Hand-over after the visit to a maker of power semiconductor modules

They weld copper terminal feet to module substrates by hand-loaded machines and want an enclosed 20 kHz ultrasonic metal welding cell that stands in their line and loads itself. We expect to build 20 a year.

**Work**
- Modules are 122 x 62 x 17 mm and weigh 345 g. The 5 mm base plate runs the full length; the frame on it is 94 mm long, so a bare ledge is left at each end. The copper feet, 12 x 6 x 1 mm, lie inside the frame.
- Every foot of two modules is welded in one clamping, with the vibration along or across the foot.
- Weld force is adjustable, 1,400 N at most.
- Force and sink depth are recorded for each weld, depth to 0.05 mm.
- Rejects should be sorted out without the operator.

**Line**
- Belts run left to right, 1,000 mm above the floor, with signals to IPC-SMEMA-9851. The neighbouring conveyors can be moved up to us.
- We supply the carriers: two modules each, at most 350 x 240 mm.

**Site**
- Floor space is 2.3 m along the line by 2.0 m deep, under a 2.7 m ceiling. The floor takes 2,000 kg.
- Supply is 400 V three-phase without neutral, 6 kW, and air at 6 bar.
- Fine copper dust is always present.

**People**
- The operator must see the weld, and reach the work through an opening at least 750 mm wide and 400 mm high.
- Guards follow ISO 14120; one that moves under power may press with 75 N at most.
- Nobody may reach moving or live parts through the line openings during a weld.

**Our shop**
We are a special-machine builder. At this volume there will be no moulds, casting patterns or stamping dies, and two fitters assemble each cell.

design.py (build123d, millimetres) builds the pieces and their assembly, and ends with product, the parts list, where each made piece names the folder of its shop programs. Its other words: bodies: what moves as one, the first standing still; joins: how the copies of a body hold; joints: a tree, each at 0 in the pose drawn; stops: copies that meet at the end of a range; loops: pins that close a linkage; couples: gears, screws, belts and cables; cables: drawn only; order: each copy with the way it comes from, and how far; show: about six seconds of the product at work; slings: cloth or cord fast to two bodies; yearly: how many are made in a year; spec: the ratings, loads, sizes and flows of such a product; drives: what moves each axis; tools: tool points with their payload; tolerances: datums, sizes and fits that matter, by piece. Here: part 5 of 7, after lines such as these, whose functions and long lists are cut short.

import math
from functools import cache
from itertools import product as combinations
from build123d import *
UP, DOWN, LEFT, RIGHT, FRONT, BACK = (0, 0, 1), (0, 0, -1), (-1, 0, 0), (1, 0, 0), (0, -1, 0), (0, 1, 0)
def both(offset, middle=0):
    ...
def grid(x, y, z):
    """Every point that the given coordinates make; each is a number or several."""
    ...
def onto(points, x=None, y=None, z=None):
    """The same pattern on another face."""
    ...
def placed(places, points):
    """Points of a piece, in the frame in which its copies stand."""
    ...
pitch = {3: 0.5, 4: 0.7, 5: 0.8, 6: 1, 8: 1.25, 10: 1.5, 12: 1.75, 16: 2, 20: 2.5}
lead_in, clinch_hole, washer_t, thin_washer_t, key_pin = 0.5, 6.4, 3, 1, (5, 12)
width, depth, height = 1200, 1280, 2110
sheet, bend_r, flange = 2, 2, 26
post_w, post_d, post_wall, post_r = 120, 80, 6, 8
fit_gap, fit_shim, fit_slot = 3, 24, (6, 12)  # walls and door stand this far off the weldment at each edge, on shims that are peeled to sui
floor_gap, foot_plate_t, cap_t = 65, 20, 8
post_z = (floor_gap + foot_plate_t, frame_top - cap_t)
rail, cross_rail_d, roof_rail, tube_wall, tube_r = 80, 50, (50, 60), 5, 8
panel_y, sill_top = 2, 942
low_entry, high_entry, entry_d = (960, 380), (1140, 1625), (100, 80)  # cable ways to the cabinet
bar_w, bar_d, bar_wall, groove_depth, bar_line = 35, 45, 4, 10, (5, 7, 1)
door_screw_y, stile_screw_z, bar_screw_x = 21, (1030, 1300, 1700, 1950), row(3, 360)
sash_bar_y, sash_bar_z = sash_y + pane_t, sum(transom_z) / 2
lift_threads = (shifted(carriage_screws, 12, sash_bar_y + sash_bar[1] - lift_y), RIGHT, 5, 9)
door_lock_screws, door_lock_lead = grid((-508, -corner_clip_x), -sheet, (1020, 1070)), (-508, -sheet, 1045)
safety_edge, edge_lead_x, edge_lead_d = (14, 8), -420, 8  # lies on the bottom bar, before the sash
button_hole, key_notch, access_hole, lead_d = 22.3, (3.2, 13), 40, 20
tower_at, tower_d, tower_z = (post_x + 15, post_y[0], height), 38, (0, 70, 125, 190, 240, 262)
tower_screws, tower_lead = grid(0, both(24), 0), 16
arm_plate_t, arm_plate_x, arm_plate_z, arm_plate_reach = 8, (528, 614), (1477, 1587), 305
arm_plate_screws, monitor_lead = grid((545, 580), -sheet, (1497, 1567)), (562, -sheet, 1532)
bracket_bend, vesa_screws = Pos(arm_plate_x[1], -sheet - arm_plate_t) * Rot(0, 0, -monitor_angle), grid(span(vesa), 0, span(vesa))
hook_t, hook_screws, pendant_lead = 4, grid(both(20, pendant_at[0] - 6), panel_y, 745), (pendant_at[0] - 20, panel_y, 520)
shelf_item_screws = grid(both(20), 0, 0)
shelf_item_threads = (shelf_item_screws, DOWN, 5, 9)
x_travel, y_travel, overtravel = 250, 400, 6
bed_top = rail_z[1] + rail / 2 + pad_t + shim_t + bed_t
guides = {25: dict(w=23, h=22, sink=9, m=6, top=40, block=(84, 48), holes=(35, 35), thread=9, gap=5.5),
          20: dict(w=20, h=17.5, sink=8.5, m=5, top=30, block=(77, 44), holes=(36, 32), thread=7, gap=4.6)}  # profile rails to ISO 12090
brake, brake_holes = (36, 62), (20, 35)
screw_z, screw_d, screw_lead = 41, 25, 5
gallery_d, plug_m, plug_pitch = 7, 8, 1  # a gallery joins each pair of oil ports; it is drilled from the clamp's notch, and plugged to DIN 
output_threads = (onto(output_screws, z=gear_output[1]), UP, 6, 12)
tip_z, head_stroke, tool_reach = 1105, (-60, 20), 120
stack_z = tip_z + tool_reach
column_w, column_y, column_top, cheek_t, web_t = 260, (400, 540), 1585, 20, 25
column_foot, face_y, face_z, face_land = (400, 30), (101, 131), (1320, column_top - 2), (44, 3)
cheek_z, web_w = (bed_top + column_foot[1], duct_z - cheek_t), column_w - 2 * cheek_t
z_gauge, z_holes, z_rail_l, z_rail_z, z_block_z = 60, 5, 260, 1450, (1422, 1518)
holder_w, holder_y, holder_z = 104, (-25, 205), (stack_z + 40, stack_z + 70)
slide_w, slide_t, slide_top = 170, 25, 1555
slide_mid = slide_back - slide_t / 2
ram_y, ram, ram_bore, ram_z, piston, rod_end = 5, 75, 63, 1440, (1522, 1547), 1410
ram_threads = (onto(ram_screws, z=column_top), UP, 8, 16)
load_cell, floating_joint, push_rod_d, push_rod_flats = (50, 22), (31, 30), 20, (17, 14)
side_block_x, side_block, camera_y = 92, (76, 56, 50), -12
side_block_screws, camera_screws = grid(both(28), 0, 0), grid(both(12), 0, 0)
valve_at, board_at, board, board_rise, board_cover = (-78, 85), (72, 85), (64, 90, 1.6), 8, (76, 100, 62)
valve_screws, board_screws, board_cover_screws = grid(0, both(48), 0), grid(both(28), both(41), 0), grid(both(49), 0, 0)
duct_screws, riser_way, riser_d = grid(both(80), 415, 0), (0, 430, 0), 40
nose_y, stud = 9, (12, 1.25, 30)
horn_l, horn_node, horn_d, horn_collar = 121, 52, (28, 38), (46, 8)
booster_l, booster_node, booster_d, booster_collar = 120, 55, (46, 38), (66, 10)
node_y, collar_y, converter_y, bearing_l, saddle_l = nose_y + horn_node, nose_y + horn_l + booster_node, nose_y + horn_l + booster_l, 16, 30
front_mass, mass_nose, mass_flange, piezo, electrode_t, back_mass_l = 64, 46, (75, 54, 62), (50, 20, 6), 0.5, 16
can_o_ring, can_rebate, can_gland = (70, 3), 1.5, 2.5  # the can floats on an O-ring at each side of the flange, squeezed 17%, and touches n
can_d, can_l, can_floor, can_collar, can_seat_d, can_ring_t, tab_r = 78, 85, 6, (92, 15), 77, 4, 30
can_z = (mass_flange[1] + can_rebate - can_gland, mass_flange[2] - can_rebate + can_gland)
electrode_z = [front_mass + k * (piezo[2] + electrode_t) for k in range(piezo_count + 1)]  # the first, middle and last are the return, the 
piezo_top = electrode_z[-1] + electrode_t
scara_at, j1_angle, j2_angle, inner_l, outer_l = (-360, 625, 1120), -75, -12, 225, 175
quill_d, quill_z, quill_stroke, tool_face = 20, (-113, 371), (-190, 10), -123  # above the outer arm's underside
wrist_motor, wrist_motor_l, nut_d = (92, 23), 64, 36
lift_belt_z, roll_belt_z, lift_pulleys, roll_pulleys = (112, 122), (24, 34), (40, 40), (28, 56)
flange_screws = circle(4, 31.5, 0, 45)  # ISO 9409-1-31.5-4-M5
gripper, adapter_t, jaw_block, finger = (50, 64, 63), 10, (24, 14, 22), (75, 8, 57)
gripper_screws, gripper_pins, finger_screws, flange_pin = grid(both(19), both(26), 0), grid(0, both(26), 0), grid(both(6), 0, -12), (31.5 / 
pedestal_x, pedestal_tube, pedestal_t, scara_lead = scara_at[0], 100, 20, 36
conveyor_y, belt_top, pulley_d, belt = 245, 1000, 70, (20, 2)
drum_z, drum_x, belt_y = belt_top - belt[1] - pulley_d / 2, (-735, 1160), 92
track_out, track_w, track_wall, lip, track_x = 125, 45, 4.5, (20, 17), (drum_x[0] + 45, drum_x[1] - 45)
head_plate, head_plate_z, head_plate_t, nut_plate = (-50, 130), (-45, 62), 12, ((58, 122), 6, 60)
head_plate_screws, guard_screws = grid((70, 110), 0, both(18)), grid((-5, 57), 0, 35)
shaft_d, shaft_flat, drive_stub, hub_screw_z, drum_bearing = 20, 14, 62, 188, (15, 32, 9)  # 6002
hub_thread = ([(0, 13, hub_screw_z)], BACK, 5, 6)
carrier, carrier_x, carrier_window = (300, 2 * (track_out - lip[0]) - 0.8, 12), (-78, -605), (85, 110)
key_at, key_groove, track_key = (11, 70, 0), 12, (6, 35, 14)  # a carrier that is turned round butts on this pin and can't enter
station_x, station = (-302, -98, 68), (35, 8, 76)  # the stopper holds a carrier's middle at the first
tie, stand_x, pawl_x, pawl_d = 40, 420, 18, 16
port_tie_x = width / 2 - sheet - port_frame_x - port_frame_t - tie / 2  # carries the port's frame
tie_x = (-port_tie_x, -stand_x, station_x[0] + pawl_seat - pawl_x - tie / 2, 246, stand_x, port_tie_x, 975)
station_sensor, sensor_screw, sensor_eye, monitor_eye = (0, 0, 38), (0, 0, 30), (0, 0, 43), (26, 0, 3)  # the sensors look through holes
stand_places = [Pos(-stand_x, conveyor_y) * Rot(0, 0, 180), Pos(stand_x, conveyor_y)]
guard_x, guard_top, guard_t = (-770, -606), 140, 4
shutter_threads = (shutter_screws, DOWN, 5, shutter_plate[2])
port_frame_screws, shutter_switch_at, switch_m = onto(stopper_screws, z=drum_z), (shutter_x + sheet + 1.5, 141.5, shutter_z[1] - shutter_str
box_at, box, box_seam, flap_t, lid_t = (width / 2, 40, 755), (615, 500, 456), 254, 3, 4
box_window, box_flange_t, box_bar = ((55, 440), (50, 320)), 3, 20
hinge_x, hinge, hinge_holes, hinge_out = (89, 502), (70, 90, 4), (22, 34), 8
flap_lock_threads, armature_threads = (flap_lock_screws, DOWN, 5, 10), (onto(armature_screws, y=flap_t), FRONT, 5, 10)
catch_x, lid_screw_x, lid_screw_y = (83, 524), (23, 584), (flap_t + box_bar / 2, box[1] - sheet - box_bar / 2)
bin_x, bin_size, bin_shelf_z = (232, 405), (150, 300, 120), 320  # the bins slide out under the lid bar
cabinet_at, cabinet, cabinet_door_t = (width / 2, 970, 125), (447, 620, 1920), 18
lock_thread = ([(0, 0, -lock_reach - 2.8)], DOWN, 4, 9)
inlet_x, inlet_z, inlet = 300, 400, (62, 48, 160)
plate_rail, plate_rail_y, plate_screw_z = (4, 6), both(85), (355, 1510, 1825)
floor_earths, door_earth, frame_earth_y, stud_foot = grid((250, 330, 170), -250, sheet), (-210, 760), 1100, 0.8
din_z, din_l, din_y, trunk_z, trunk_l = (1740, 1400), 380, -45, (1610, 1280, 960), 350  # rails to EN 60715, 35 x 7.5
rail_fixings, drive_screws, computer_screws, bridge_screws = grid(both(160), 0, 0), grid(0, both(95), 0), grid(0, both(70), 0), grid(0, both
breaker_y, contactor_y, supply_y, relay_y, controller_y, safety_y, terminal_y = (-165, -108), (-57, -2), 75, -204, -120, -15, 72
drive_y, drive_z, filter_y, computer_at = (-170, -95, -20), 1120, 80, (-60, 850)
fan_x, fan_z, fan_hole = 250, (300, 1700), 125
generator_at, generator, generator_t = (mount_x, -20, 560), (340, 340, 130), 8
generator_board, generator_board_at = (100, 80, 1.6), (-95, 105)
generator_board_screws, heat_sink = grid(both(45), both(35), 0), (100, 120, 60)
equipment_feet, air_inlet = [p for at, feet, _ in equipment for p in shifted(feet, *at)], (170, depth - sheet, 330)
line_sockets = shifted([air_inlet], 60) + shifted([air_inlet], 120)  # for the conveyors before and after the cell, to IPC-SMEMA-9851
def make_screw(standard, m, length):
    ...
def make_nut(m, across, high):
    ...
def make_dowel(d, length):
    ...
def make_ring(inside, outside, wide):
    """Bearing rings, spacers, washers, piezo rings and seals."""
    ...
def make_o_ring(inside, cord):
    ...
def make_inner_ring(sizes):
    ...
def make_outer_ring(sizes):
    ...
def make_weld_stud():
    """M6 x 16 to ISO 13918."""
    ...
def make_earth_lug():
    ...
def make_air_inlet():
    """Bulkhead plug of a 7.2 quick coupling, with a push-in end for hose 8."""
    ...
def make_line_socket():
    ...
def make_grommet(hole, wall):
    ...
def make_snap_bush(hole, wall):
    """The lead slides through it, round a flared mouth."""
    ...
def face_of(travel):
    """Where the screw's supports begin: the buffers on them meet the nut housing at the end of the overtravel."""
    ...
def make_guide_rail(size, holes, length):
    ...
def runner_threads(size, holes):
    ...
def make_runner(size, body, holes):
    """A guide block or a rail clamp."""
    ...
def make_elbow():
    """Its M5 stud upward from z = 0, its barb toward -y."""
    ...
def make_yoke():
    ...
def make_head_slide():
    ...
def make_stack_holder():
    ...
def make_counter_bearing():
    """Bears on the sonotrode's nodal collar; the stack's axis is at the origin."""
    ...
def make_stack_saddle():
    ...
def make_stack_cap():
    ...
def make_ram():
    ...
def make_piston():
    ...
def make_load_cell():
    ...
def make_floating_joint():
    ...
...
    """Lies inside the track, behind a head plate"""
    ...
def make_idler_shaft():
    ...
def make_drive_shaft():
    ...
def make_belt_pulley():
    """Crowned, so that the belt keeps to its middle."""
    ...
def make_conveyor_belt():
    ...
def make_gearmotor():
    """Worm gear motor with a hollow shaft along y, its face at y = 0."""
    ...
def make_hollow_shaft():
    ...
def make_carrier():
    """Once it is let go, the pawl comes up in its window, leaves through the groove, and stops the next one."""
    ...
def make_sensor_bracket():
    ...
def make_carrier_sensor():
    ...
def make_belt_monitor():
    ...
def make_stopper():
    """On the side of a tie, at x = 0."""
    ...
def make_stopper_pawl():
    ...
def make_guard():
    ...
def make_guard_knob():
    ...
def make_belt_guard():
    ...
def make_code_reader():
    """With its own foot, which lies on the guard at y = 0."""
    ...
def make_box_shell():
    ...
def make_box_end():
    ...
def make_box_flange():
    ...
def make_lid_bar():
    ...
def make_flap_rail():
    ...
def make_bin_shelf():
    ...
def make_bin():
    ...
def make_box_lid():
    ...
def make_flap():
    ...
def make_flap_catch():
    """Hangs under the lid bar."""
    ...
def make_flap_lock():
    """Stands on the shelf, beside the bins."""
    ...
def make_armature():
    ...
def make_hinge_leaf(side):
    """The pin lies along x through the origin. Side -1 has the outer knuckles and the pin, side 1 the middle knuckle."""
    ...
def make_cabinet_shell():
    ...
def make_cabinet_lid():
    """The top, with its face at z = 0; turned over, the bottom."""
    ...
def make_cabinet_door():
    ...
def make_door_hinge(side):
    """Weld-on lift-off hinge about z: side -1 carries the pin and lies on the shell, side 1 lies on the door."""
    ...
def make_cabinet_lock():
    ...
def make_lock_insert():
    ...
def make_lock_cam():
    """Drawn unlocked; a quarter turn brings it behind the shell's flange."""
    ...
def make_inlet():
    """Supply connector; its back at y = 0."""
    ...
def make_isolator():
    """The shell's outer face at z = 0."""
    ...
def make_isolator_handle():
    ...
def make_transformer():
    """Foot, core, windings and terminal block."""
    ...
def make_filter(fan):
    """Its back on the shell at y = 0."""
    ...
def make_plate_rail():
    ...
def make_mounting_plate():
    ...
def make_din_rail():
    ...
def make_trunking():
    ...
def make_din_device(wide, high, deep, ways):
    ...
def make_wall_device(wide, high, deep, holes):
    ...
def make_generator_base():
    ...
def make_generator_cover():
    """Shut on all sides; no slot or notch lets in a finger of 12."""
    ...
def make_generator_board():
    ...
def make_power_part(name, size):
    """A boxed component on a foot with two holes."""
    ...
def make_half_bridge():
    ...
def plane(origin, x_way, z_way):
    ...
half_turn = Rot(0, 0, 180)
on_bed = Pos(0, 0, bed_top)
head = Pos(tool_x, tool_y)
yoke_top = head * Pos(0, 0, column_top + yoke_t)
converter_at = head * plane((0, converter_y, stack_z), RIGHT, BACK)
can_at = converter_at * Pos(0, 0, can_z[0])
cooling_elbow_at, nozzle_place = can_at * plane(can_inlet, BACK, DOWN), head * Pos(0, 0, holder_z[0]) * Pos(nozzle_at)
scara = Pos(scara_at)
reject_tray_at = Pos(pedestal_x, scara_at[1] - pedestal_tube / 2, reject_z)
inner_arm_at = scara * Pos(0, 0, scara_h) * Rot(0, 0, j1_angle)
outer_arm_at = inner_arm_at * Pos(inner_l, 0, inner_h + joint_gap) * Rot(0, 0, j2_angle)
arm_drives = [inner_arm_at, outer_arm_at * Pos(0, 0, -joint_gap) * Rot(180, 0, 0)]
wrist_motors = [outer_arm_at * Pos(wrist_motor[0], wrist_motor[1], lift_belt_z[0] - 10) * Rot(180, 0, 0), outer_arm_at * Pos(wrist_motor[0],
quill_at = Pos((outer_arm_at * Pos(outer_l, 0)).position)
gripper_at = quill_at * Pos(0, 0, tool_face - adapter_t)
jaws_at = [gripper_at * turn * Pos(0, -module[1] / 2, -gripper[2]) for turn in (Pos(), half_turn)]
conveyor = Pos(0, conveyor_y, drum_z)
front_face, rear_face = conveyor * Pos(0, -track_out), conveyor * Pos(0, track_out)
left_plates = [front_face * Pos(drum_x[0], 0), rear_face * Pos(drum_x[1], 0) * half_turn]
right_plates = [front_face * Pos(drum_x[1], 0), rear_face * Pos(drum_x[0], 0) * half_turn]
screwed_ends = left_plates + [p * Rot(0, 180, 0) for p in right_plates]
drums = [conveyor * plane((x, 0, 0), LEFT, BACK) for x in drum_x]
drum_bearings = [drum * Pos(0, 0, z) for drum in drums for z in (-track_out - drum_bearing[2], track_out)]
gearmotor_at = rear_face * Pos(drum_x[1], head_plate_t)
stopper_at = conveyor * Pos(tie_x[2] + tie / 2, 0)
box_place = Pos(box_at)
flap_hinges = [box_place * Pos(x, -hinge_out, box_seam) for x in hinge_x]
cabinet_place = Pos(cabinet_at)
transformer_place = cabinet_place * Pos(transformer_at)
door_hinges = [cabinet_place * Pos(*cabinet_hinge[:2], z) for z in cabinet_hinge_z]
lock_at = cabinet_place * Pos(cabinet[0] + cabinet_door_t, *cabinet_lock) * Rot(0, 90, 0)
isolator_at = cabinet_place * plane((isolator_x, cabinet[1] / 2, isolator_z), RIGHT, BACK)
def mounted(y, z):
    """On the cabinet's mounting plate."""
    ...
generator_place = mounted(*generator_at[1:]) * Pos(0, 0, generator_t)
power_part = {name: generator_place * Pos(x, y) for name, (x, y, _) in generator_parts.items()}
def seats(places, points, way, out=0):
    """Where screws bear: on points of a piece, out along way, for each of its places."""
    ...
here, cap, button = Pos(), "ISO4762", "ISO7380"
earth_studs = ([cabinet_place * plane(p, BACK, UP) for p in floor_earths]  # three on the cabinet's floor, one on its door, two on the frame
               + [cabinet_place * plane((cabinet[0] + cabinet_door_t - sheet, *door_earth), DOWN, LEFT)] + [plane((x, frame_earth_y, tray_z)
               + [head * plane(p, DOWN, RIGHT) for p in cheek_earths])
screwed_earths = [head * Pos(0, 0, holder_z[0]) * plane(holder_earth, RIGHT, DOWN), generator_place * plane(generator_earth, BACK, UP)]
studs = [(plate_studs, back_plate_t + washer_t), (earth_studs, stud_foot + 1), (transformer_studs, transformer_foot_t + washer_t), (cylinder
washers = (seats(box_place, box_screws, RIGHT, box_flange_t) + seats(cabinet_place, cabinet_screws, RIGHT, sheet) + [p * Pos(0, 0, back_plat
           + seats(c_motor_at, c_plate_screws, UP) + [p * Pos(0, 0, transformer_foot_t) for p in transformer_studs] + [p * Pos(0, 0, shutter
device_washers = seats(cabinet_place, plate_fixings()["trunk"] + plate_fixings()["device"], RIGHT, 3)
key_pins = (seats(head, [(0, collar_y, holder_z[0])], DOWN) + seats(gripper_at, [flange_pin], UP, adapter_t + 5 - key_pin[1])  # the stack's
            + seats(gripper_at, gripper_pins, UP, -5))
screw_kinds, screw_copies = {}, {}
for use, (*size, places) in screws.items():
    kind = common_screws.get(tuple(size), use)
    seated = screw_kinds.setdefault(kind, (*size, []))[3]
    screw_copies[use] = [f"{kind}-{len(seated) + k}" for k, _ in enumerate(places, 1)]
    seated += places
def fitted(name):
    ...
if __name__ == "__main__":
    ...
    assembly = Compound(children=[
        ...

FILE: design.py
        *[head * plane((x, face_y[0], z_rail_z), UP, FRONT) * make_guide_rail(20, z_holes, z_rail_l) for x in both(z_gauge)],  # Z guide rail
        *[head * plane(p, UP, FRONT) * make_runner(20, guides[20]["block"], guides[20]["holes"]) for p in grid(both(z_gauge), face_y[0], z_block_z)],  # Z guide block
        head * make_head_slide(),  # Head slide-1
        head * Pos(0, 0, holder_z[0]) * make_stack_holder(),  # Stack holder-1
        head * Pos(0, node_y, stack_z) * make_counter_bearing(),  # Counter bearing-1
        head * Pos(0, collar_y, stack_z) * make_stack_saddle(),  # Stack saddle-1
        head * Pos(0, collar_y, stack_z) * make_stack_cap(),  # Stack cap-1
        head * Pos(0, 0, column_top) * make_yoke(),  # Yoke-1
        head * make_ram(),  # Force cylinder-1
        head * Pos(0, ram_y) * make_piston(),  # Force piston-1
        head * Pos(0, ram_y, holder_z[1]) * make_load_cell(),  # Load cell-1
        head * Pos(0, ram_y, holder_z[1] + load_cell[1]) * make_floating_joint(),  # Floating joint-1
        head * Pos(0, ram_y, holder_z[1] + load_cell[1] + floating_joint[1]) * make_push_rod(),  # Push rod-1
        *[p * make_dowel(*key_pin) for p in key_pins],  # Key pin
        nozzle_place * make_nozzle(),  # Cooling nozzle-1
        cooling_elbow_at * make_elbow(),  # Cooling elbow-1
        *[yoke_top * Pos(0, slide_mid, z - head_stroke[0]) * make_nut(10, 16, 8.4) for z in (0, 8.4)],  # Stop nut
        head * Pos(0, slide_mid, slide_top) * make_nut(10, 16, 8.4),  # Stop nut-3
        head * Pos(-side_block_x, camera_y, column_top) * make_camera_mount(),  # Camera mount-1
        head * Pos(-side_block_x, camera_y, column_top - side_block[2]) * make_camera(),  # Camera-1
        head * Pos(-side_block_x, camera_y, column_top - side_block[2]) * make_ring_light(),  # Ring light-1
        head * Pos(side_block_x, camera_y, column_top) * make_regulator(),  # Pressure regulator-1
        yoke_top * Pos(valve_at) * make_valve_terminal(),  # Valve terminal-1
        yoke_top * Pos(*board_at, board_rise) * make_head_board(),  # Valve board-1
        *[p * make_ring(3.2, 6, board_rise) for p in seats(yoke_top * Pos(board_at), board_screws, UP) + seats(generator_place * Pos(generator_board_at), generator_board_screws, UP)],  # Board spacer
        yoke_top * Pos(board_at) * make_board_cover(),  # Board cover-1
        head * make_scale(),  # Linear scale-1
        head * make_scale_reader(),  # Scale reader-1
        head * Pos(0, 0, tip_z) * make_welding_tool(),  # Welding tool-1
        converter_at * Pos(0, 0, -booster_l - horn_l) * make_sonotrode(),  # Sonotrode-1
        converter_at * Pos(0, 0, -booster_l) * make_booster(),  # Booster-1
        *[converter_at * Pos(0, 0, z + stud[2] / 2) * make_screw("ROD", stud[0], stud[2]) for z in (-booster_l, 0)],  # Stack stud
        converter_at * make_front_mass(),  # Front mass-1
        *[converter_at * Pos(0, 0, z + electrode_t) * make_ring(piezo[1], piezo[0], piezo[2]) for z in electrode_z[:-1]],  # Piezo ring
        *[converter_at * Pos(0, 0, z) * Rot(0, 0, 180 * k) * make_electrode() for k, z in enumerate(electrode_z, 1)],  # Electrode
        converter_at * Pos(0, 0, front_mass) * make_ring(12.2, piezo[1] - 0.2, piezo_top - front_mass - 0.4),  # Bolt sleeve-1
        converter_at * Pos(0, 0, piezo_top) * make_back_mass(),  # Back mass-1
        can_at * make_converter_can(),  # Converter can-1
        can_at * make_can_ring(),  # Can ring-1
        *[converter_at * Pos(0, 0, z) * make_o_ring(*can_o_ring) for z in (can_z[0] + can_gland / 2, can_z[1] - can_gland / 2)],  # Can O-ring
        can_at * Pos(0, 0, can_l) * make_converter_socket(),  # Converter socket-1
        on_bed * make_pedestal_foot(),  # Pedestal foot-1
        Pos(pedestal_x, scara_at[1], bed_top + pedestal_t) * make_pedestal_tube(),  # Pedestal tube-1
        scara * make_pedestal_top(),  # Pedestal top-1
        reject_tray_at * make_reject_tray(),  # Reject tray-1
        scara * make_arm_base(),  # Arm base-1
        *[p * make_arm_gear_case() for p in arm_drives],  # Arm gear case
        *[p * make_arm_gear_output() for p in arm_drives],  # Arm flexspline
        *[p * make_arm_stator() for p in arm_drives],  # Arm stator
        *[p * make_arm_rotor() for p in arm_drives],  # Arm rotor
        inner_arm_at * make_inner_arm(),  # Inner arm-1
        outer_arm_at * make_outer_arm(),  # Outer arm-1
        outer_arm_at * make_arm_cover(),  # Arm cover-1
        *[p * make_wrist_motor(wrist_motor_l) for p in wrist_motors],  # Quill motor
        wrist_motors[0] * make_wrist_rotor(wrist_motor_l, lift_pulleys[0]),  # Lift rotor-1
        wrist_motors[1] * make_wrist_rotor(wrist_motor_l, roll_pulleys[0]),  # Roll rotor-1
        outer_arm_at * make_wrist_belt(1, lift_pulleys, lift_belt_z),  # Lift belt-1
        outer_arm_at * make_wrist_belt(-1, roll_pulleys, roll_belt_z),  # Roll belt-1
        quill_at * make_quill_nut((86, lift_belt_z[1]), lift_belt_z, lift_pulleys[1]),  # Quill ball nut-1
        quill_at * make_quill_nut((-23, roll_belt_z[1]), roll_belt_z, roll_pulleys[1]),  # Spline nut-1
        *[quill_at * Pos(0, 0, z) * make_ring(nut_d + 0.06, 47, 12) for z in (-20, 6, 96)],  # Quill bearing
        quill_at * make_quill(),  # Quill-1
        gripper_at * Pos(0, 0, adapter_t) * make_gripper_adapter(),  # Gripper adapter-1
        gripper_at * make_gripper(),  # Gripper-1
        *[p * make_gripper_jaw() for p in jaws_at],  # Gripper jaw
        *[p * make_finger() for p in jaws_at],  # Finger
        front_face * Pos(sum(track_x) / 2, 0) * make_front_track(),  # Front track-1
        rear_face * Pos(sum(track_x) / 2, 0) * half_turn * make_rear_track(),  # Rear track-1
        *[conveyor * Pos(x, 0) * (half_turn if x == -port_tie_x else here) * make_cross_tie() for x in tie_x],  # Cross tie
        conveyor * Pos(tie_x[1], 0, tie / 2 - track_key[2]) * Pos(key_at) * make_dowel(*track_key[:2]),  # Track key pin-1
        *[on_bed * p * make_stand() for p in stand_places],  # Conveyor stand
        *[p * make_left_head_plate() for p in left_plates],  # Left head plate
        *[p * make_right_head_plate() for p in right_plates],  # Right head plate
        *[p * make_nut_plate() for p in screwed_ends],  # Nut plate
        drums[0] * make_idler_shaft(),  # Idler shaft-1
        drums[1] * make_drive_shaft(),  # Drive shaft-1
        *[drum * Pos(0, 0, z) * make_belt_pulley() for drum in drums for z in both(belt_y)],  # Belt pulley

        *[p * make_inner_ring(drum_bearing) for p in drum_bearings],  # Drum bearing inner ring
        *[p * make_outer_ring(drum_bearing) for p in drum_bearings],  # Drum bearing outer ring
        *[conveyor * Pos(0, y) * make_conveyor_belt() for y in both(belt_y)],  # Conveyor belt
        gearmotor_at * make_gearmotor(),  # Conveyor gearmotor-1
        drums[1] * make_hollow_shaft(),  # Gearmotor hollow shaft-1
        *[Pos(x, conveyor_y, belt_top) * make_carrier() for x in carrier_x],  # Carrier
        stopper_at * make_stopper(),  # Stopper-1
        stopper_at * make_stopper_pawl(),  # Stopper pawl-1
        *[front_face * Pos(x, 0) * make_sensor_bracket() for x in station_x],  # Sensor bracket
        *[front_face * Pos(x, -station[1], station_sensor[2]) * make_carrier_sensor() for x in station_x],  # Carrier sensor
        left_plates[0] * Pos(0, -head_plate_t) * make_belt_monitor(),  # Belt monitor-1
        conveyor * make_guard(),  # Conveyor guard-1
        *[p * make_guard_knob() for p in seats(left_plates[0], guard_screws[1:], FRONT, head_plate_t + guard_t)],  # Guard knob
        conveyor * make_belt_guard(),  # Belt guard-1
        rear_face * Pos(drum_x[0], head_plate_t + guard_t) * make_code_reader(),  # Code reader-1
        box_place * make_box_shell(),  # Box shell-1
        box_place * make_box_flange(),  # Box flange-1
        box_place * Pos(box[0] - sheet, 0) * make_box_end(),  # Box end-1
        *[box_place * Pos(0, y, box[2]) * make_lid_bar() for y in lid_screw_y],  # Lid bar
        box_place * Pos(0, 0, bin_shelf_z) * make_bin_shelf(),  # Bin shelf-1
        *[box_place * Pos(x, 34, bin_shelf_z + sheet) * make_bin() for x in bin_x],  # Reject bin
        box_place * Pos(0, sheet, box_seam - hinge_holes[1]) * make_flap_rail(),  # Flap rail-1
        box_place * Pos(0, 0, box[2]) * make_box_lid(),  # Box lid-1
        box_place * make_flap(),  # Box flap-1
        *[box_place * Pos(x, lid_screw_y[0], box[2] - box_bar / 2) * make_flap_catch() for x in catch_x],  # Flap catch
        box_place * Pos(0, 0, bin_shelf_z + sheet) * make_flap_lock(),  # Flap lock-1
        box_place * make_armature(),  # Flap armature-1
        *[p * make_hinge_leaf(-1) for p in flap_hinges],  # Fixed hinge leaf
        *[p * make_hinge_leaf(1) for p in flap_hinges],  # Flap hinge leaf
        cabinet_place * make_cabinet_shell(),  # Cabinet shell-1
        *[cabinet_place * p * make_cabinet_lid() for p in (Pos(0, 0, cabinet[2]), Rot(180, 0, 0))],  # Cabinet lid
        cabinet_place * Pos(cabinet[0], 0) * make_cabinet_door(),  # Cabinet door-1
        *[p * make_door_hinge(-1) for p in door_hinges],  # Hinge pin half
        *[p * make_door_hinge(1) for p in door_hinges],  # Hinge socket half
        lock_at * make_cabinet_lock(),  # Cabinet lock-1
        lock_at * make_lock_insert(),  # Lock insert-1
        lock_at * make_lock_cam(),  # Lock cam-1
        cabinet_place * Pos(inlet_x, -cabinet[1] / 2, inlet_z) * make_inlet(),  # Supply inlet-1
        cabinet_place * Pos(fan_x, cabinet[1] / 2, fan_z[0]) * make_filter(True),  # Filter fan-1
        cabinet_place * Pos(fan_x, cabinet[1] / 2, fan_z[1]) * make_filter(False),  # Outlet filter-1
        plane((width / 2, *low_entry), BACK, RIGHT) * make_grommet(entry_d[0], sheet),  # Lower grommet-1
        plane((width / 2, *high_entry), BACK, RIGHT) * make_grommet(entry_d[1], sheet),  # Upper grommet-1
        *[p * make_grommet(lead_d, post_wall) for p in seats(here, onto([monitor_lead, door_lock_lead], y=post_d), FRONT)],  # Post grommet
        plane(onto([monitor_lead], y=post_wall)[0], RIGHT, FRONT) * make_grommet(lead_d, post_wall + sheet + arm_plate_t),  # Monitor grommet-1
        plane(pendant_lead, RIGHT, BACK) * make_snap_bush(lead_d, sheet),  # Pendant bush-1
        *[p * make_nut(lead_d, 26, 5) for p in seats(here, [air_inlet] + line_sockets, FRONT, sheet)],  # Gland nut
        plane(air_inlet, RIGHT, BACK) * make_air_inlet(),  # Air inlet-1
        *[plane(p, RIGHT, BACK) * make_line_socket() for p in line_sockets],  # Line socket
        transformer_place * make_transformer(),  # Arm transformer-1
        isolator_at * make_isolator(),  # Main switch-1
        isolator_at * make_isolator_handle(),  # Main switch handle-1
        head * Pos(*riser_way[:2], cheek_z[1]) * make_grommet(riser_d, cheek_t + sheet),  # Duct grommet-1
        Pos(*tower_at[:2], post_z[1]) * make_ring(tower_lead - 6, tower_lead + 0.4, cap_t + sheet),  # Tower bush-1
        Pos(edge_lead_x, door_screw_y, sill_top - roof_rail[1]) * make_ring(edge_lead_d - 3, edge_lead_d + 0.2, roof_rail[1] + fit_gap + bar_w - 1),  # Sill sleeve-1
        *[cabinet_place * Pos(0, y) * make_plate_rail() for y in plate_rail_y],  # Plate rail
        cabinet_place * make_mounting_plate(),  # Mounting plate-1
        *[mounted(din_y, z) * make_din_rail() for z in din_z],  # DIN rail
        *[mounted(din_y, z) * make_trunking() for z in trunk_z],  # Trunking
        *[mounted(y, din_z[0]) * make_din_device(54, 84, 72, 3) for y in breaker_y],  # Circuit breaker
        *[mounted(y, din_z[0]) * make_din_device(45, 84, 96, 3) for y in contactor_y],  # Contactor
        mounted(supply_y, din_z[0]) * make_din_device(66, 124, 122, 6),  # 24 V supply-1
        mounted(relay_y, din_z[1]) * make_din_device(22.5, 100, 114, 3),  # Conveyor relay-1
        mounted(controller_y, din_z[1]) * make_din_device(140, 100, 76, 18),  # Machine controller-1
        mounted(safety_y, din_z[1]) * make_din_device(45, 100, 114, 6),  # Safety controller-1
        mounted(terminal_y, din_z[1]) * make_din_device(110, 56, 70, 18),  # Terminal strip-1
        *[mounted(y, drive_z) * make_wall_device(60, 172, 165, tuple(drive_screws)) for y in drive_y],  # Servo drive
        mounted(filter_y, drive_z) * make_wall_device(80, 172, 85, tuple(drive_screws)),  # Line filter-1
        mounted(*computer_at) * make_wall_device(230, 122, 90, tuple(computer_screws)),  # Computer-1
        mounted(*generator_at[1:]) * make_generator_base(),  # Generator base-1
        generator_place * make_generator_cover(),  # Generator cover-1
        generator_place * Pos(*generator_board_at, board_rise) * make_generator_board(),  # Generator board-1
        power_part["heat sink"] * make_power_part("heat sink", heat_sink),  # Heat sink-1
        power_part["heat sink"] * Pos(0, 0, heat_sink[2]) * make_half_bridge(),  # Half bridge-1
        power_part["link"] * make_power_part("link", (70, 84, 90)),  # DC link-1
        power_part["choke"] * make_power_part("choke", (60, 58, 60)),  # Series choke-1
        power_part["transformer"] * make_power_part("transformer", (90, 84, 105)),  # Output transformer-1
        power_part["coil"] * make_power_part("coil", (56, 58, 55)),  # Compensating coil-1
        power_part["driver"] * make_power_part("driver", (36, 42, 40)),  # Gate driver-1
        power_part["sensor"] * make_power_part("sensor", (36, 42, 40)),  # Measuring transformer-1
        power_part["resistor"] * make_power_part("resistor", (22, 68, 24)),  # Discharge resistor-1
        *fitted("Bed screw"),  # Bed screw
        *fitted("Rail screw"),  # Rail screw
        *fitted("Block screw"),  # Block screw
        *fitted("Nut screw"),  # Nut screw
        *fitted("Housing screw"),  # Housing screw
        *fitted("Support screw"),  # Support screw
        *fitted("Cover screw"),  # Cover screw
        *fitted("Servo screw"),  # Servo screw
        *fitted("Limit switch screw"),  # Limit switch screw
        *fitted("Foot screw"),  # Foot screw
        *fitted("Chain screw"),  # Chain screw
        *fitted("Fitting screw"),  # Fitting screw
        *fitted("Panel screw"),  # Panel screw
        *fitted("Rotary base screw"),  # Rotary base screw
        *fitted("Gear screw"),  # Gear screw
        *fitted("Motor plate screw"),  # Motor plate screw
        *fitted("Union screw"),  # Union screw
        *fitted("Platter screw"),  # Platter screw
        *fitted("Nest screw"),  # Nest screw
        *fitted("Work clamp screw"),  # Work clamp screw
        *fitted("Jaw screw"),  # Jaw screw
        *fitted("Column screw"),  # Column screw
        *fitted("Z rail screw"),  # Z rail screw
        *fitted("Z block screw"),  # Z block screw
        *fitted("Holder screw"),  # Holder screw
        *fitted("Load cell screw"),  # Load cell screw
        *fitted("Counter bearing screw"),  # Counter bearing screw
        *fitted("Saddle screw"),  # Saddle screw
        *fitted("Stack cap screw"),  # Stack cap screw
        *fitted("Tool screw"),  # Tool screw
        *fitted("Converter bolt"),  # Converter bolt
        *fitted("Can screw"),  # Can screw
        *fitted("Yoke screw"),  # Yoke screw
        *fitted("Ram screw"),  # Ram screw
        *fitted("Side block screw"),  # Side block screw
        *fitted("Camera screw"),  # Camera screw
        *fitted("Valve screw"),  # Valve screw
        *fitted("Board cover screw"),  # Board cover screw
        *fitted("Board screw"),  # Board screw
        *fitted("Scale screw"),  # Scale screw
        *fitted("Stop rod"),  # Stop rod
        *fitted("Pedestal screw"),  # Pedestal screw
        *fitted("Arm screw"),  # Arm screw
        *fitted("Flange screw"),  # Flange screw
        *fitted("Fixing screw"),  # Fixing screw
        *fitted("Finger screw"),  # Finger screw
        *fitted("Tie screw"),  # Tie screw
        *fitted("Conveyor screw"),  # Conveyor screw
        *fitted("Mounting screw"),  # Mounting screw
        *fitted("Earth screw"),  # Earth screw
        *fitted("Pulley set screw"),  # Pulley set screw
        *fitted("Hub set screw"),  # Hub set screw
        *fitted("Gearmotor screw"),  # Gearmotor screw
        *fitted("Stopper screw"),  # Stopper screw
        *fitted("Sensor bracket screw"),  # Sensor bracket screw
        *fitted("Guard screw"),  # Guard screw
        *fitted("Clip screw"),  # Clip screw
        *fitted("Lift screw"),  # Lift screw
        *fitted("Door lock screw"),  # Door lock screw
        *fitted("Monitor bracket screw"),  # Monitor bracket screw
        *fitted("Small rail screw"),  # Small rail screw
        *fitted("Cam screw"),  # Cam screw
        *[p * make_weld_stud() for places, _ in studs for p in places],  # Weld stud
        *[p * make_ring(6.4, 17, washer_t) for p in washers],  # Washer
        *[p * make_ring(5.3, 10, thin_washer_t) for p in device_washers],  # Device washer
        *[p * make_earth_lug() for p in [at * Pos(0, 0, stud_foot) for at in earth_studs] + screwed_earths],  # Earth lug
        *[p * Pos(0, 0, z) * make_nut(6, 10, 5.2) for places, z in studs for p in places],  # Stud nut
        *fitted("DIN rail screw"),  # DIN rail screw
        *fitted("Device screw"),  # Device screw
        *fitted("Power part screw"),  # Power part screw
        *fitted("Bridge screw"),  # Bridge screw
    ])


# ======== The product
def made(material, finish, *names):
    return {name: {"folder": name.lower().replace(" ", "_"), "material": material, "finish": finish} for name in names}


def bought(what, finish, grams=None, **more):
    return {"bought": what, "finish": finish, **({"grams": grams} if grams else {}), **more}


def threads(points, way, m, deep, male=False, fine=None):
    return [{"male": male, "d": m, "pitch": fine or pitch[m], "from": list(p), "to": [a - deep * b for a, b in zip(p, way)]} for p in points]


def many(name, first, last=None):
    """Copies 1 to first, or first to last."""
    return [f"{name}-{k}" for k in (range(1, first + 1) if last is None else range(first, last + 1))]


def one(*names):
    return [f"{name}-1" for name in names]


def every(*names):
    return [copy for name in names for copy in screw_copies[name]]


def half_of(name, k):
    """The screws of the Y axis (0) or the X axis (1), or of the first or second of two like parts."""
    count = len(screw_copies[name]) // 2
    return screw_copies[name][k * count:(k + 1) * count]


def spot(place, x=0, y=0, z=0):
    return list(placed(place, [(x, y, z)])[0])


def heading(place, way=UP):
    return [round(b - a, 4) for a, b in zip(spot(place), spot(place, *way))]


def put(copies, way=UP, travel=100, **more):
    return {"put": [copies] if isinstance(copies, str) else copies, "from": list(way), "travel": travel, **more}


def each(copies, way=UP, travel=100):
    return [put(copy, way, travel) for copy in copies]


def drive_in(*groups, detour=None):
    """Steps that drive screws in along their axes; a group is a name or a list of copies. detour: all the moves out, from a screw's place and axis."""
    steps = {}
    for k, group in enumerate(groups):
        for copy in every(group) if isinstance(group, str) else group:
            name, _, number = copy.rpartition("-")
            _, _, length, places = screw_kinds[name]
            way = heading(places[int(number) - 1])
            step = {"put": [], "path": detour(spot(places[int(number) - 1]), way)} if detour else put([], way, length + 3)
            steps.setdefault((k, str(step)), step)["put"].append(copy)
    return list(steps.values())


def from_front(at, way):
    return [[30 * a for a in way], [0, -120, 0]]


def past_post(at, way):
    return [[0, 19 * way[1], 0], [-math.copysign(140, at[0]), 0, 0], [0, -300 * way[1], 0]]


def past_pane(at, way):
    return [[50 * v for v in way], [0, 100 if at[2] > sash_bar_z else -100, 0]]


def past_arm(at, way):
    return [[0, 0, 33], [0, math.copysign(30, at[1] - scara_at[1]), 0], [-300, 0, 0]]


def group(name, steps, way=UP, travel=100, **more):
    return [{"group": name, "steps": steps}, {"put": ["@" + name], **more} if "path" in more else put("@" + name, way, travel, **more)]


def joined(kind, firsts, seconds):
    """Each of firsts to its partner in seconds, or all to one."""
    return [[a, b, kind] for a, b in zip(firsts, [seconds] * len(firsts) if isinstance(seconds, str) else seconds)]


s235, dc01, alu, profile = "mild steel S235", "steel DC01", "aluminium 6061-T6", "aluminium 6063-T6"
white, ivory, violet, grey, cabinet_grey = "#ecede8 paint", "#fffff5 paint", "#342a5c paint", "#c8c7cc paint", "#d2d0c4 paint"
yellow, black, steel, nickel, anodised = "#e6dc3c paint", "black plastic", "steel", "nickel", "aluminium"
scara_unit = "SCARA robot, SR-3iA class, 400 mm, 3 kg: strain wave gears size 20, ball screw spline, servo motors with absolute encoders"
pendant_unit, tower_unit, monitor_unit = "teach pendant with stop button", "signal tower 24 V 3 W", "touch monitor 24 inch, 24 V 30 W, VESA 100"
gear_unit = "hollow strain wave reducer size 32, 100:1, with crossed roller bearing"
table_servo, c_servo = "AC servo motor 750 W, 2.4 N m, 3000 rpm, absolute encoder", "AC servo motor 400 W, 1.27 N m, 3000 rpm, absolute encoder"
ram_unit, sash_unit = "low-friction air cylinder 63 x 80, 6 bar, with rod lock 1500 N", "double-acting rodless air cylinder 16 x 480, 6 bar, with throttles and a check valve that the supply pilots"
clamp_unit, gripper_unit = "hydraulic link clamp cylinder 32 x 27 with spring return and flange port, lever of 42CrMo4, 6 kN at 160 bar", "parallel gripper, air cylinder of bore 32, 2 x 5 mm, closed by its spring with 140 N a jaw, opened at 6 bar"
gearmotor_unit, stopper_unit = "worm gear motor 24 V 60 W, 5.3 N m, 55 rpm, hollow shaft, with encoder", "stopper air cylinder 16 x 10 with spring return, 6 bar"
lock_unit, union_unit = "coded door safety switch, its sprung locking bolt drawn by a solenoid actuator 24 V 8 W, two channels", "rotary union with flange ports, one passage for oil at 200 bar and two for vacuum, stem 20"
shutter_unit = "guided air cylinder 16 x 40, drawn in at 6 bar, pushed out by its spring with 20 N, and locked there"
panel_thread = threads([(0, 0, 0)], UP, 22, 18, True, 1.5)

pieces = {
    **made(s235, white, "Left post", "Right post", "Left rear post", "Right rear post", "Foot plate", "Post cap", "Tray rail", "Side rail", "Front rail", "Rear rail", "Bearer", "Bed pad",
           "Roof rail", "Header", "Rear header", "Roof bearer", "Sill", "Box post", "Cabinet post", "Panel lug"),
    **made(dc01, white, "Left lower wall", "Left wall", "Right lower wall", "Right wall", "Rear wall", "Roof"),
    **made(dc01, ivory, "Front panel"),
    **made(dc01, violet, "Left trim", "Right trim"),
    **made(s235, "#89898b paint", "Port plate", "Monitor bracket", "Pendant hook"),
    **made(s235, "#b4b4ae paint", "Column foot", "Cheek", "Back web", "Front web", "Throat rib", "Column top", "Face plate", "Pedestal foot", "Pedestal tube", "Pedestal top", "Conveyor stand", "Equipment tray"),
    **made(dc01, "#c4c4be paint", "Cable duct", "Motor hood", "Board cover", "Y end plate", "X end plate", "Sash driver", "Chain driver", "Generator cover", "Shutter", "Port frame", "Reject tray"),
    **made(dc01, grey, "Box shell", "Box flange", "Box end", "Bin shelf", "Box flap", "Belt guard"),
    **made(s235, "#4a4a48 paint", "Lid bar"),
    **made(dc01, cabinet_grey, "Cabinet shell", "Cabinet lid", "Cabinet door"),
    **made(s235, cabinet_grey, "Plate rail"),
    **made(s235, "zinc steel", "Mounting plate"),
    **made(s235, "#3c3c40 paint", "Bed"),
    **made(s235, "blackened steel", "Y riser", "X riser", "Saddle", "Cross slide", "Rotary base", "Chain tray", "Nut plate"),
    **made("steel C45", nickel, "Brake seat", "Platter", "Yoke", "Stack holder", "Stack saddle", "Stack cap", "Push rod", "Clamp bar", "Back mass", "Idler shaft", "Drive shaft"),
    **made(profile, anodised, "Left stile", "Right stile", "Bottom bar", "Top bar", "Transom", "Sash bar", "Front track", "Rear track"),
    **made(alu, anodised, "Door clip", "Nut housing", "Motor bracket", "Bearing cover", "End block", "Head slide", "Camera mount", "C motor plate", "Seal ring", "Converter can", "Can ring", "Gripper adapter", "Finger", "Cross tie",
           "Left head plate", "Right head plate", "Belt pulley", "Carrier", "Sensor bracket", "Flap rail", "Generator base"),
    **made("aluminium 5052-H32", anodised, "Shelf", "Rating plate"),
    **made("PC", "clear", "Upper pane", "Sash pane", "Box lid"),
    **made("acrylic", "clear", "Conveyor guard"),
    **made("rubber EPDM", "#55554f rubber", "Sill strip"),
    **made("tool steel O1", steel, "Nest", "Welding tool", "Sonotrode"),
    **made("titanium grade 2", "titanium", "Booster"),  # Ti-6Al-4V on the real machine, simplified
    **made("aluminium 7075-T6", anodised, "Front mass"),
    **made("phosphor bronze", "bronze", "Counter bearing"),
    **made("brass C260", "brass", "Electrode"),
    **made("FR4", "green plastic", "Valve board", "Generator board"),
    **{name: {"bought": f"{standard} M{m}x{length}"} for name, (standard, m, length, _) in screw_kinds.items()},
    "Levelling foot": bought("levelling foot M20 x 90, 20 kN", "black paint", 650, material="steel", threads=threads([(0, 0, 130)], UP, 20, 85, True)),
    "Foot nut": {"bought": "ISO4035 M20", "finish": "blackened steel"},
    "Stop nut": {"bought": "ISO4032 M10"},
    "Clinch nut": {"bought": "CLINCH M5"},
    "Stud nut": {"bought": "ISO4032 M6"},
    "Washer": bought("thick washer 6.4 x 17 x 3 to DIN 7349", "zinc steel", material="steel"),
    "Device washer": {"bought": "ISO7089 M5"},
    "Bed shim": bought("slotted laminated shim 70 x 56, peeled to about 2", steel, material="stainless steel 304"),
    "Frame shim": bought("slotted laminated shim 24 x 24, peeled from 6 to about 3", steel, material="stainless steel 304"),
    "Can O-ring": {"bought": "ORING 70x3"},
    "Port O-ring": {"bought": "ORING 5x2"},
    "Gallery plug": bought("taper plug M8 x 1 to DIN 906, with sealant", "blackened steel", 2, threads=threads([(0, 0, 0)], UP, plug_m, plug_m, True, plug_pitch)),
    "Pane sleeve": bought("flanged spacer sleeve 5.3 x 8 x 6", steel, material="stainless steel 304"),
    "Key pin": {"bought": "ISO2338 5x12"},
    "Track key pin": {"bought": "ISO2338 6x35"},
    "Weld stud": bought("weld stud M6 x 16", "copper", 4, material=s235, threads=threads([(0, 0, 16)], UP, 6, 16 - stud_foot, True)),
    "Earth lug": bought("toothed ring terminal M6 for 6 mm2", "copper", 2),
    "Air inlet": bought("bulkhead quick coupling plug 7.2, M20 x 1.5", nickel, 55, threads=threads([(0, 0, 0)], UP, lead_d, 16, True, 1.5)),
    "Dowel": {"bought": "ISO2338 8x24"},
    "Relieved pin": bought("hardened locating pin with a shank of 10 and a diamond head of 8", steel, 11),
    "Column dowel": {"bought": "ISO2338 10x40"},
    "Arm controller": bought("SCARA controller, 230 V 500 W", "#3c3c3c paint", 9000),
    "Arm transformer": bought("isolating transformer 400 V to 230 V, 1 kVA, with fuses on both sides and shrouded terminals", "#4a4e52 paint", 13000),
    "Line socket": bought("bulkhead socket M20 x 1.5 for the SMEMA line signals, 24 V", black, 25, threads=threads([(0, 0, 0)], UP, lead_d, 16, True, 1.5)),
    "Shutter cylinder": bought(shutter_unit, anodised, 380),
    "Shutter cylinder rod": bought(shutter_unit, steel, 160, threads=threads(*shutter_threads)),
    "Shutter switch": bought("inductive safety switch M12 x 1 with lock nut, 24 V, two channels, range 4 mm", nickel, 35, threads=threads([(0, 0, 50)], UP, switch_m[0], 50, True, switch_m[1])),
    "Safety edge": bought("pressure-sensitive safety edge 14 x 8 to ISO 13856-2, 24 V, self-adhesive", "#c8c8c4 rubber", 90, material="rubber EPDM"),
    "Air unit": bought("air service unit 6 bar: filter, regulator with a branch outlet, safety dump valve and valve island, 24 V", "#9aa0a6 paint", 1600),
    "Sash valve": bought("5/3 valve 24 V 2 W, shut at rest, with sealed regulators and relief valves of 2.8 and 0.5 bar, and pilot air from its inlet", "#9aa0a6 paint", 650),
    "Pendant reel": bought("spring reel for 5 m of pendant lead, with ratchet and strain relief", "#3c3c3c plastic", 3000),
    "Sash cylinder": bought(sash_unit, anodised, 800),
    "Sash cylinder carriage": bought(sash_unit, anodised, 120, threads=threads(*lift_threads)),
    "Door lock": bought(lock_unit, "#dcdcd8 plastic", 300),
    "Door lock bolt": bought(lock_unit, steel, 12),
    "Lock actuator": bought("steel keeper with coded tag for the door safety switch", steel, 95),  # passive, with no lead
    "Mode switch": bought("rotary switch 22 mm, 24 V", "#5c5c56 plastic", 90, threads=panel_thread),
    "Mode switch handle": bought("rotary switch 22 mm, 24 V", black, 20),
    "Main switch": bought("main switch 400 V 32 A, three poles, for one hole of 22", "#70757a plastic", 180, threads=threads([(0, 0, 8)], UP, 22, 10, True, 1.5)),
    "Main switch handle": bought("lockable handle for the main switch", black, 60, threads=threads([(0, 0, 0)], DOWN, 22, 9, fine=1.5)),
    "Key switch": bought("key switch 22 mm, 24 V", black, 60, threads=panel_thread),
    "Key": bought("key switch 22 mm, 24 V", "chrome", 8),
    "Stop button": bought("emergency stop button 22 mm, two channels, 24 V", "#e8386c plastic", 60, threads=panel_thread),
    "Start button": bought("mushroom button 22 mm, 24 V", "#7fd87f plastic", 50, threads=panel_thread),
    "Grey button": bought("push button 22 mm, grey, 24 V", "#85858a plastic", 35, threads=panel_thread),
    "White button": bought("push button 22 mm, white, 24 V", "#dcdcdc plastic", 35, threads=panel_thread),
    "Blue button": bought("push button 22 mm, blue, 24 V", "#2428c8 plastic", 35, threads=panel_thread),
    "Legend plate": bought("legend plate for 22 mm buttons", "#3a3846 plastic", 2),
    "Ring nut": bought("ring nut M22 x 1.5", black, 4, threads=threads([(0, 0, 7)], UP, 22, 7, fine=1.5)),
    "Tower base": bought(tower_unit, "#d6d4dc plastic", 90),
    "Tower white lamp": bought(tower_unit, "#e8e6dc plastic", 35),
    "Tower red lamp": bought(tower_unit, "#c8a8a4 plastic", 35),
    "Tower green lamp": bought(tower_unit, "#22c422 plastic", 35),
    "Tower cap": bought(tower_unit, "#dfeadf plastic", 10),
    "Monitor": bought(monitor_unit, "#202020 plastic", 5200, threads=threads(vesa_screws, BACK, 4, 12)),
    "Monitor screen": bought(monitor_unit, "#e6ebe6 paint", 800),
    "Pendant": bought(pendant_unit, "#575752 plastic", 850),
    "Pendant screen": bought(pendant_unit, "#f2f2ec paint", 80),
    "Pendant keypad": bought(pendant_unit, "#d8d8cc plastic", 60),
    "Pendant stop button": bought(pendant_unit, "#e02820 plastic", 20),
    "Pendant strap": bought(pendant_unit, "#cfcfca plastic", 20),
    "Machine light": bought("LED panel 24 V 20 W", "#ffffff plastic", 1300),
    "Calibration gauge": bought("force and height calibration gauge, 2 kN", "#77777c paint", 450, threads=threads(*shelf_item_threads)),
    "Sample tray": bought("ESD tray for copper test strips", "#e4dcd0 plastic", 120, threads=threads(*shelf_item_threads)),
    "Measuring amplifier": bought("strain gauge amplifier 24 V 3 W", "#b8b8bc paint", 800, threads=threads(*shelf_item_threads)),
    "Y guide rail": bought("profile rail guide size 25, rail 710", steel, 2280),
    "Y guide block": bought("profile rail guide size 25, rail 710", steel, 510, threads=threads(*runner_threads(25, guides[25]["holes"]))),
    "X guide rail": bought("profile rail guide size 25, rail 530", steel, 1700),
    "X guide block": bought("profile rail guide size 25, rail 530", steel, 510, threads=threads(*runner_threads(25, guides[25]["holes"]))),
    "Z guide rail": bought("profile rail guide size 20, rail 260", steel, 570),
    "Z guide block": bought("profile rail guide size 20, rail 260", steel, 300, threads=threads(*runner_threads(20, guides[20]["holes"]))),
    "Rail brake": bought("spring-applied, air-released rail clamp for size 25, 1200 N", "blackened steel", 450, threads=threads(*runner_threads(25, brake_holes))),
    "Y ball screw": bought("preloaded ball screw 25 x 5, 577 long", steel, 2000, threads=threads([(face_of(y_travel) + 42, 0, screw_z)], RIGHT, 20, 16, True, 1)),
    "Y ball nut": bought("preloaded ball screw 25 x 5, 577 long", steel, 380),
    "X ball screw": bought("preloaded ball screw 25 x 5, 427 long", steel, 1420, threads=threads([(face_of(x_travel) + 42, 0, screw_z)], RIGHT, 20, 16, True, 1)),
    "X ball nut": bought("preloaded ball screw 25 x 5, 427 long", steel, 380),
    "Fixed bearing inner ring": bought("paired angular contact bearings 7204, 20 x 47 x 28", steel, 80),
    "Fixed bearing outer ring": bought("paired angular contact bearings 7204, 20 x 47 x 28", steel, 140),
    "Floating bearing inner ring": {"bought": "BEARING 6203"},
    "Floating bearing outer ring": {"bought": "BEARING 6203"},
    "Lock nut": bought("precision lock nut M20 x 1 with locking pins", "blackened steel", 40, threads=threads([(0, 0, 11)], UP, 20, 11, fine=1)),
    "Coupling": bought("bellows coupling 15 / 19 with clamp hubs, 10 N m", anodised, 130),
    "Table servo": bought(table_servo, "#26262a paint", 1900),
    "Table servo rotor": bought(table_servo, steel, 700),
    "Buffer": bought("rubber buffer 16 x 20 with M6 stud", "black rubber", 10, material="rubber", threads=threads([(0, 0, 0)], UP, 6, 8, True)),
    "Limit switch": bought("inductive limit switch 24 V, range 4 mm on all metals", "#e0a020 plastic", 15),
    **{name: bought(f"pleated way cover, {name}", "black fabric", material="fabric") for name in ("Y front bellows", "Y rear bellows", "X right bellows", "X left bellows")},
    "Y drag chain": bought("one-piece drag chain 41 x 21, radius 75, 580 long", black, 90, material="PA6"),
    "X drag chain": bought("one-piece drag chain 41 x 21, radius 75, 510 long", black, 80, material="PA6"),
    "Chain bracket": bought("end bracket for drag chain 41 x 21", black, 10, material="PA6"),
    "Intensifier": bought("two-stage air-oil intensifier, 60 cm3 at 6 bar and then 4 cm3 at 160 bar, with its valves, two vacuum ejectors and pressure switches", anodised, 2200, threads=threads(shelf_item_screws, UP, 5, 9)),
    "C gear case": bought(gear_unit, steel, 1500),
    "C flexspline": bought(gear_unit, steel, 1100, threads=threads(*output_threads)),
    "C wave generator": bought(gear_unit, steel, 500),
    "C servo": bought(c_servo, "#26262a paint", 950),
    "C servo rotor": bought(c_servo, steel, 350),
    "C gear pulley": bought("timing pulley 30 teeth 5M, bore 32, with clamp hub", anodised, 40),
    "C motor pulley": bought("timing pulley 30 teeth 5M, bore 14, with clamp hub", anodised, 60),
    "C belt": bought("timing belt 530-5M, 9 wide", "black rubber", 20, material="rubber"),
    "Ring brake": bought("spring-applied, air-released ring clamp brake 120, 300 N m", "blackened steel", 2300),
    "Lip seal": bought("lip seal 120 x 140 x 8 NBR", "black rubber", 50, material="rubber NBR"),
    "Rotary union": bought(union_unit, steel, 460),
    "Rotary union stem": bought(union_unit, steel, 310),
    "Work clamp": bought(clamp_unit, "blackened steel", 700),
    "Work clamp piston": bought(clamp_unit, "chrome", 200),
    "Work clamp link": bought(clamp_unit, steel, 110),
    "Work clamp lever": bought(clamp_unit, steel, 330),
    "Brake elbow": bought("barbed elbow M5 for hose 4, with sealing ring", nickel, 4, threads=threads([(0, 0, 5)], UP, 5, 5, True)),
    "Cooling elbow": bought("barbed elbow M5 for hose 4, with sealing ring", nickel, 4, threads=threads([(0, 0, 5)], UP, 5, 5, True)),
    "Cooling nozzle": bought("blow nozzle with a bendable pipe of 4, M5 stud and barb for hose 4", "copper", 14, threads=threads([(0, 0, 6)], UP, 5, 6, True)),
    "Floating joint": bought("floating joint M12, 4 kN, takes 0.75 of offset and 5 degrees", "blackened steel", 130,
                             threads=threads([(0, 0, 0)], DOWN, 12, 18) + threads([(0, 0, floating_joint[1] + 16)], UP, 12, 16, True)),
    "Power module": bought("power semiconductor module 122 x 62", "#c9cf9c plastic", 345, prop=True),
    "Force cylinder": bought(ram_unit, "#f0f0f2 paint", 1100, threads=threads(*ram_threads)),
    "Force piston": bought(ram_unit, "chrome", 450, threads=threads([(0, 0, rod_end)], UP, 12, 16, True)),
    "Load cell": bought("load cell 2 kN", steel, 300, threads=threads([(0, 0, 0)], DOWN, 12, 16) + threads([(0, 0, load_cell[1] + 16)], UP, 12, 16, True)),
    "Camera": bought("pattern recognition camera with lens, 24 V 4 W", "#8c8c88 paint", 520, threads=threads(camera_screws, UP, 4, 7)),
    "Ring light": bought("LED ring light 24 V 5 W with clamp collar", "#e6dcc8 plastic", 110),
    "Pressure regulator": bought("proportional pressure regulator 0 to 6 bar, 24 V, on a base with a supply outlet", "#f0f0f2 paint", 400, threads=threads(side_block_screws, UP, 6, 14)),
    "Valve terminal": bought("valve terminal, four double 24 V 1 W valves in two pressure zones, with counter-pressure regulator", "#d0d0d2 plastic", 750),
    "Board spacer": bought("spacer 3.2 x 6 x 8", "white plastic", 1, material="PA6"),
    "Linear scale": bought("linear encoder 1 micron, 120 long", anodised, 200),
    "Scale reader": bought("linear encoder 1 micron, 120 long", black, 60),
    "Stack stud": bought("stud M12 x 1.25 x 30, 12.9", "blackened steel", 24, threads=threads([(0, 0, 0)], UP, stud[0], stud[2], True, stud[1])),
    "Piezo ring": bought("piezo ceramic ring PZT-8, 50 x 20 x 6", "#d8cfa8 paint", 75),
    "Bolt sleeve": bought("PTFE tube 12.2 x 19.8", "white plastic", 10, material="PTFE"),
    "Converter socket": bought("high-voltage coaxial socket 3 kV", nickel, 25, threads=threads([(0, 0, 0)], UP, 16, 6, True, 1.5)),
    **{name: bought(scara_unit, finish, grams) for name, finish, grams in (
        ("Arm base", "#3a3a3a paint", 4500), ("Arm gear case", steel, 900), ("Arm flexspline", steel, 450), ("Arm stator", "copper", 1150), ("Arm rotor", steel, 450), ("Inner arm", yellow, 2200),
        ("Outer arm", yellow, 2500), ("Arm cover", yellow, 700), ("Quill motor", "#26262a paint", 450), ("Lift rotor", steel, 130), ("Roll rotor", steel, 110), ("Lift belt", "black rubber", 10),
        ("Roll belt", "black rubber", 10), ("Quill ball nut", steel, 220), ("Spline nut", steel, 400), ("Quill bearing", steel, 60))},
    "Quill": bought(scara_unit, "chrome", 1000, threads=threads(onto(flange_screws, z=tool_face), DOWN, 5, 9)),
    "Gripper": bought(gripper_unit, "#b8b048 paint", 420, threads=threads(gripper_screws, UP, 4, 9)),
    "Gripper jaw": bought(gripper_unit, steel, 50, threads=threads(finger_screws, FRONT, 4, 10)),
    "Drum bearing inner ring": {"bought": "BEARING 6002"},
    "Drum bearing outer ring": {"bought": "BEARING 6002"},
    "Conveyor belt": bought("elastic antistatic flat belt 20 x 2, 3940 long", "#8a8a88 rubber", 180, material="rubber"),  # PU, welded endless in place with 2% stretch: 60 N, and it slips at 50 N
    "Conveyor gearmotor": bought(gearmotor_unit, "#55585c paint", 1700),
    "Gearmotor hollow shaft": bought(gearmotor_unit, steel, 150, threads=threads(*hub_thread)),
    "Stopper": bought(stopper_unit, anodised, 180),
    "Stopper pawl": bought(stopper_unit, steel, 70),
    "Carrier sensor": bought("optical carrier sensor 24 V, range 50 mm", "#f0f0f0 plastic", 30),
    "Belt monitor": bought("optical rotation sensor 24 V", black, 30),  # reads a painted mark on the idler pulley
    "Guard knob": bought("star knob 42 with M5 stud", "#6a6a68 plastic", 25, threads=threads([(0, 0, 0)], UP, 5, 14, True)),
    "Code reader": bought("matrix code reader with foot, 24 V 3 W", "#c0c0b8 paint", 280),
    "Reject bin": bought("open-front ESD bin 300 x 150 x 120", "#a4a4ae plastic", 330, material="PP"),
    "Flap catch": bought("magnetic catch 10 N", "#d8d8d0 plastic", 20),
    "Flap lock": bought("coded guard switch with holding magnet 500 N, 24 V 6 W, two channels", "#dcdcd8 plastic", 550, threads=threads(*flap_lock_threads)),
    "Flap armature": bought("steel counterplate with coded tag", steel, 130, threads=threads(*armature_threads)),  # passive, with no lead
    "Fixed hinge leaf": bought("friction hinge 70 x 90, 2 N m", "#cfcdc0 paint", 70),
    "Flap hinge leaf": bought("friction hinge 70 x 90, 2 N m", "#cfcdc0 paint", 60),
    "Hinge pin half": bought("weld-on hinge 120", cabinet_grey, 100, material=s235),
    "Hinge socket half": bought("weld-on hinge 120", cabinet_grey, 80, material=s235),
    "Cabinet lock": bought("quarter-turn cam lock 22", black, 40, threads=panel_thread),
    "Lock insert": bought("quarter-turn cam lock 22", "zinc steel", 10, threads=threads(*lock_thread)),
    "Lock cam": bought("cam 36 for quarter-turn locks", "zinc steel", 15),
    "Supply inlet": bought("heavy-duty supply connector 400 V 32 A with cord grip", "#a8a69e paint", 450),
    "Filter fan": bought("filter fan 24 V 8 W", cabinet_grey, 450),
    "Outlet filter": bought("outlet filter 125", cabinet_grey, 150),
    **{name: bought(what, "black rubber", material="rubber") for name, what in (
        ("Lower grommet", "grommet 100"), ("Upper grommet", "grommet 80"), ("Post grommet", "grommet 20 for a wall of 6"), ("Monitor grommet", "grommet 20 for a wall of 16"),
        ("Duct grommet", "grommet 40 for a wall of 22"), ("Pendant bush", "snap bush 20 for a wall of 2"), ("Tower bush", "cable bush 16"), ("Sill sleeve", "cable sleeve 8 x 5, cut to length"))},
    "Gland nut": bought("lock nut M20 x 1.5 for cable glands", black, 2, material="PA6", threads=threads([(0, 0, 5)], UP, lead_d, 5, fine=1.5)),
    "DIN rail": bought("DIN rail 35 x 7.5", "zinc steel", 130),
    "Trunking": bought("slotted wiring duct 40 x 60", "#b4b8bc plastic", 150, material="PVC"),

    "Circuit breaker": bought("circuit breaker 400 V 16 A, three poles, with rail clip", "#e4e4e0 plastic", 380),
    "Contactor": bought("safety contactor 400 V 25 A, coil 24 V, with rail clip", "#70757a plastic", 450),
    "Conveyor relay": bought("safety relay 24 V 6 A, two force-guided contacts in series, with rail clip", "#e8c820 plastic", 170),
    "24 V supply": bought("power supply 400 V to 24 V 20 A, with rail clip", anodised, 1200),
    "Machine controller": bought("PLC with motion control and inputs and outputs, 24 V, with rail clip", "#4c5a66 plastic", 650),
    "Safety controller": bought("safety controller, two channels, with an input for a safety edge, 24 V, with rail clip", "#e8c820 plastic", 300),
    "Terminal strip": bought("terminal strip, 18 ways with fuses of 2 to 6 A and earth terminals, with rail clip", "#9a9ea2 plastic", 220),
    "Servo drive": bought("servo drive 400 V 3 A, 9 A peak, safe torque off", "#33363a plastic", 1700),
    "Line filter": bought("line filter 400 V 25 A", anodised, 1500),
    "Computer": bought("industrial computer 24 V 60 W", "#26262a paint", 2600),
    "Heat sink": bought("heat sink 100 x 120 x 60", anodised, 900, threads=threads(onto(bridge_screws, z=heat_sink[2]), UP, 5, 9)),
    "Half bridge": bought("IGBT half bridge module 1200 V 75 A", "#e8e8e0 plastic", 160),
    "DC link": bought("rectifier for 400 V and split DC link of 565 V, 4 kW", "#2a4a8a plastic", 900),
    "Discharge resistor": bought("wirewound resistor 8.2 kOhm 50 W, 1250 V, in an aluminium case", anodised, 60),
    "Series choke": bought("series resonant choke with capacitor, 20 kHz 20 A", "copper", 800),
    "Output transformer": bought("ferrite output transformer 20 kHz 4 kVA", "#3a3a3a plastic", 2400),
    "Compensating coil": bought("adjustable compensating coil 6 to 8 mH, 2 kV", "copper", 600),
    "Gate driver": bought("isolated gate driver for a half bridge, 12 V inputs", black, 70),
    "Measuring transformer": bought("current and voltage measuring transformers, 2 V outputs", "#2a4a8a plastic", 110),
}


def stage_parts(k):
    """What an axis leaves on its floor, what turns with its screw, and what rides on it."""
    n, axis = k + 1, "YX"[k]
    fixed = ([f"{name}-{n}" for name in ("Motor bracket", "Bearing cover", "End block", "Fixed bearing outer ring", "Floating bearing outer ring", "Table servo")]
             + many(f"{axis} riser", 2) + many(f"{axis} guide rail", 2) + many(f"{axis} end plate", 2) + many("Buffer", 4 * k + 1, 4 * n) + many("Dowel", 4 * k + 1, 4 * n)
             + many("Limit switch", 2 * k + 1, 2 * n) + every(f"{axis} rail screw")
             + [copy for name in ("Support screw", "Cover screw", "Servo screw", "Limit switch screw", "End plate screw") for copy in half_of(name, k)])
    turning = [f"{axis} ball screw-1"] + [f"{name}-{n}" for name in ("Fixed bearing inner ring", "Floating bearing inner ring", "Lock nut", "Coupling", "Table servo rotor")]
    riding = ([f"{axis} ball nut-1", f"Nut housing-{n}"] + many(f"{axis} guide block", 4) + many("Rail brake", 2 * k + 1, 2 * n)
              + [copy for name in ("Block screw", "Nut screw", "Housing screw") for copy in half_of(name, k)])
    return fixed, turning, riding
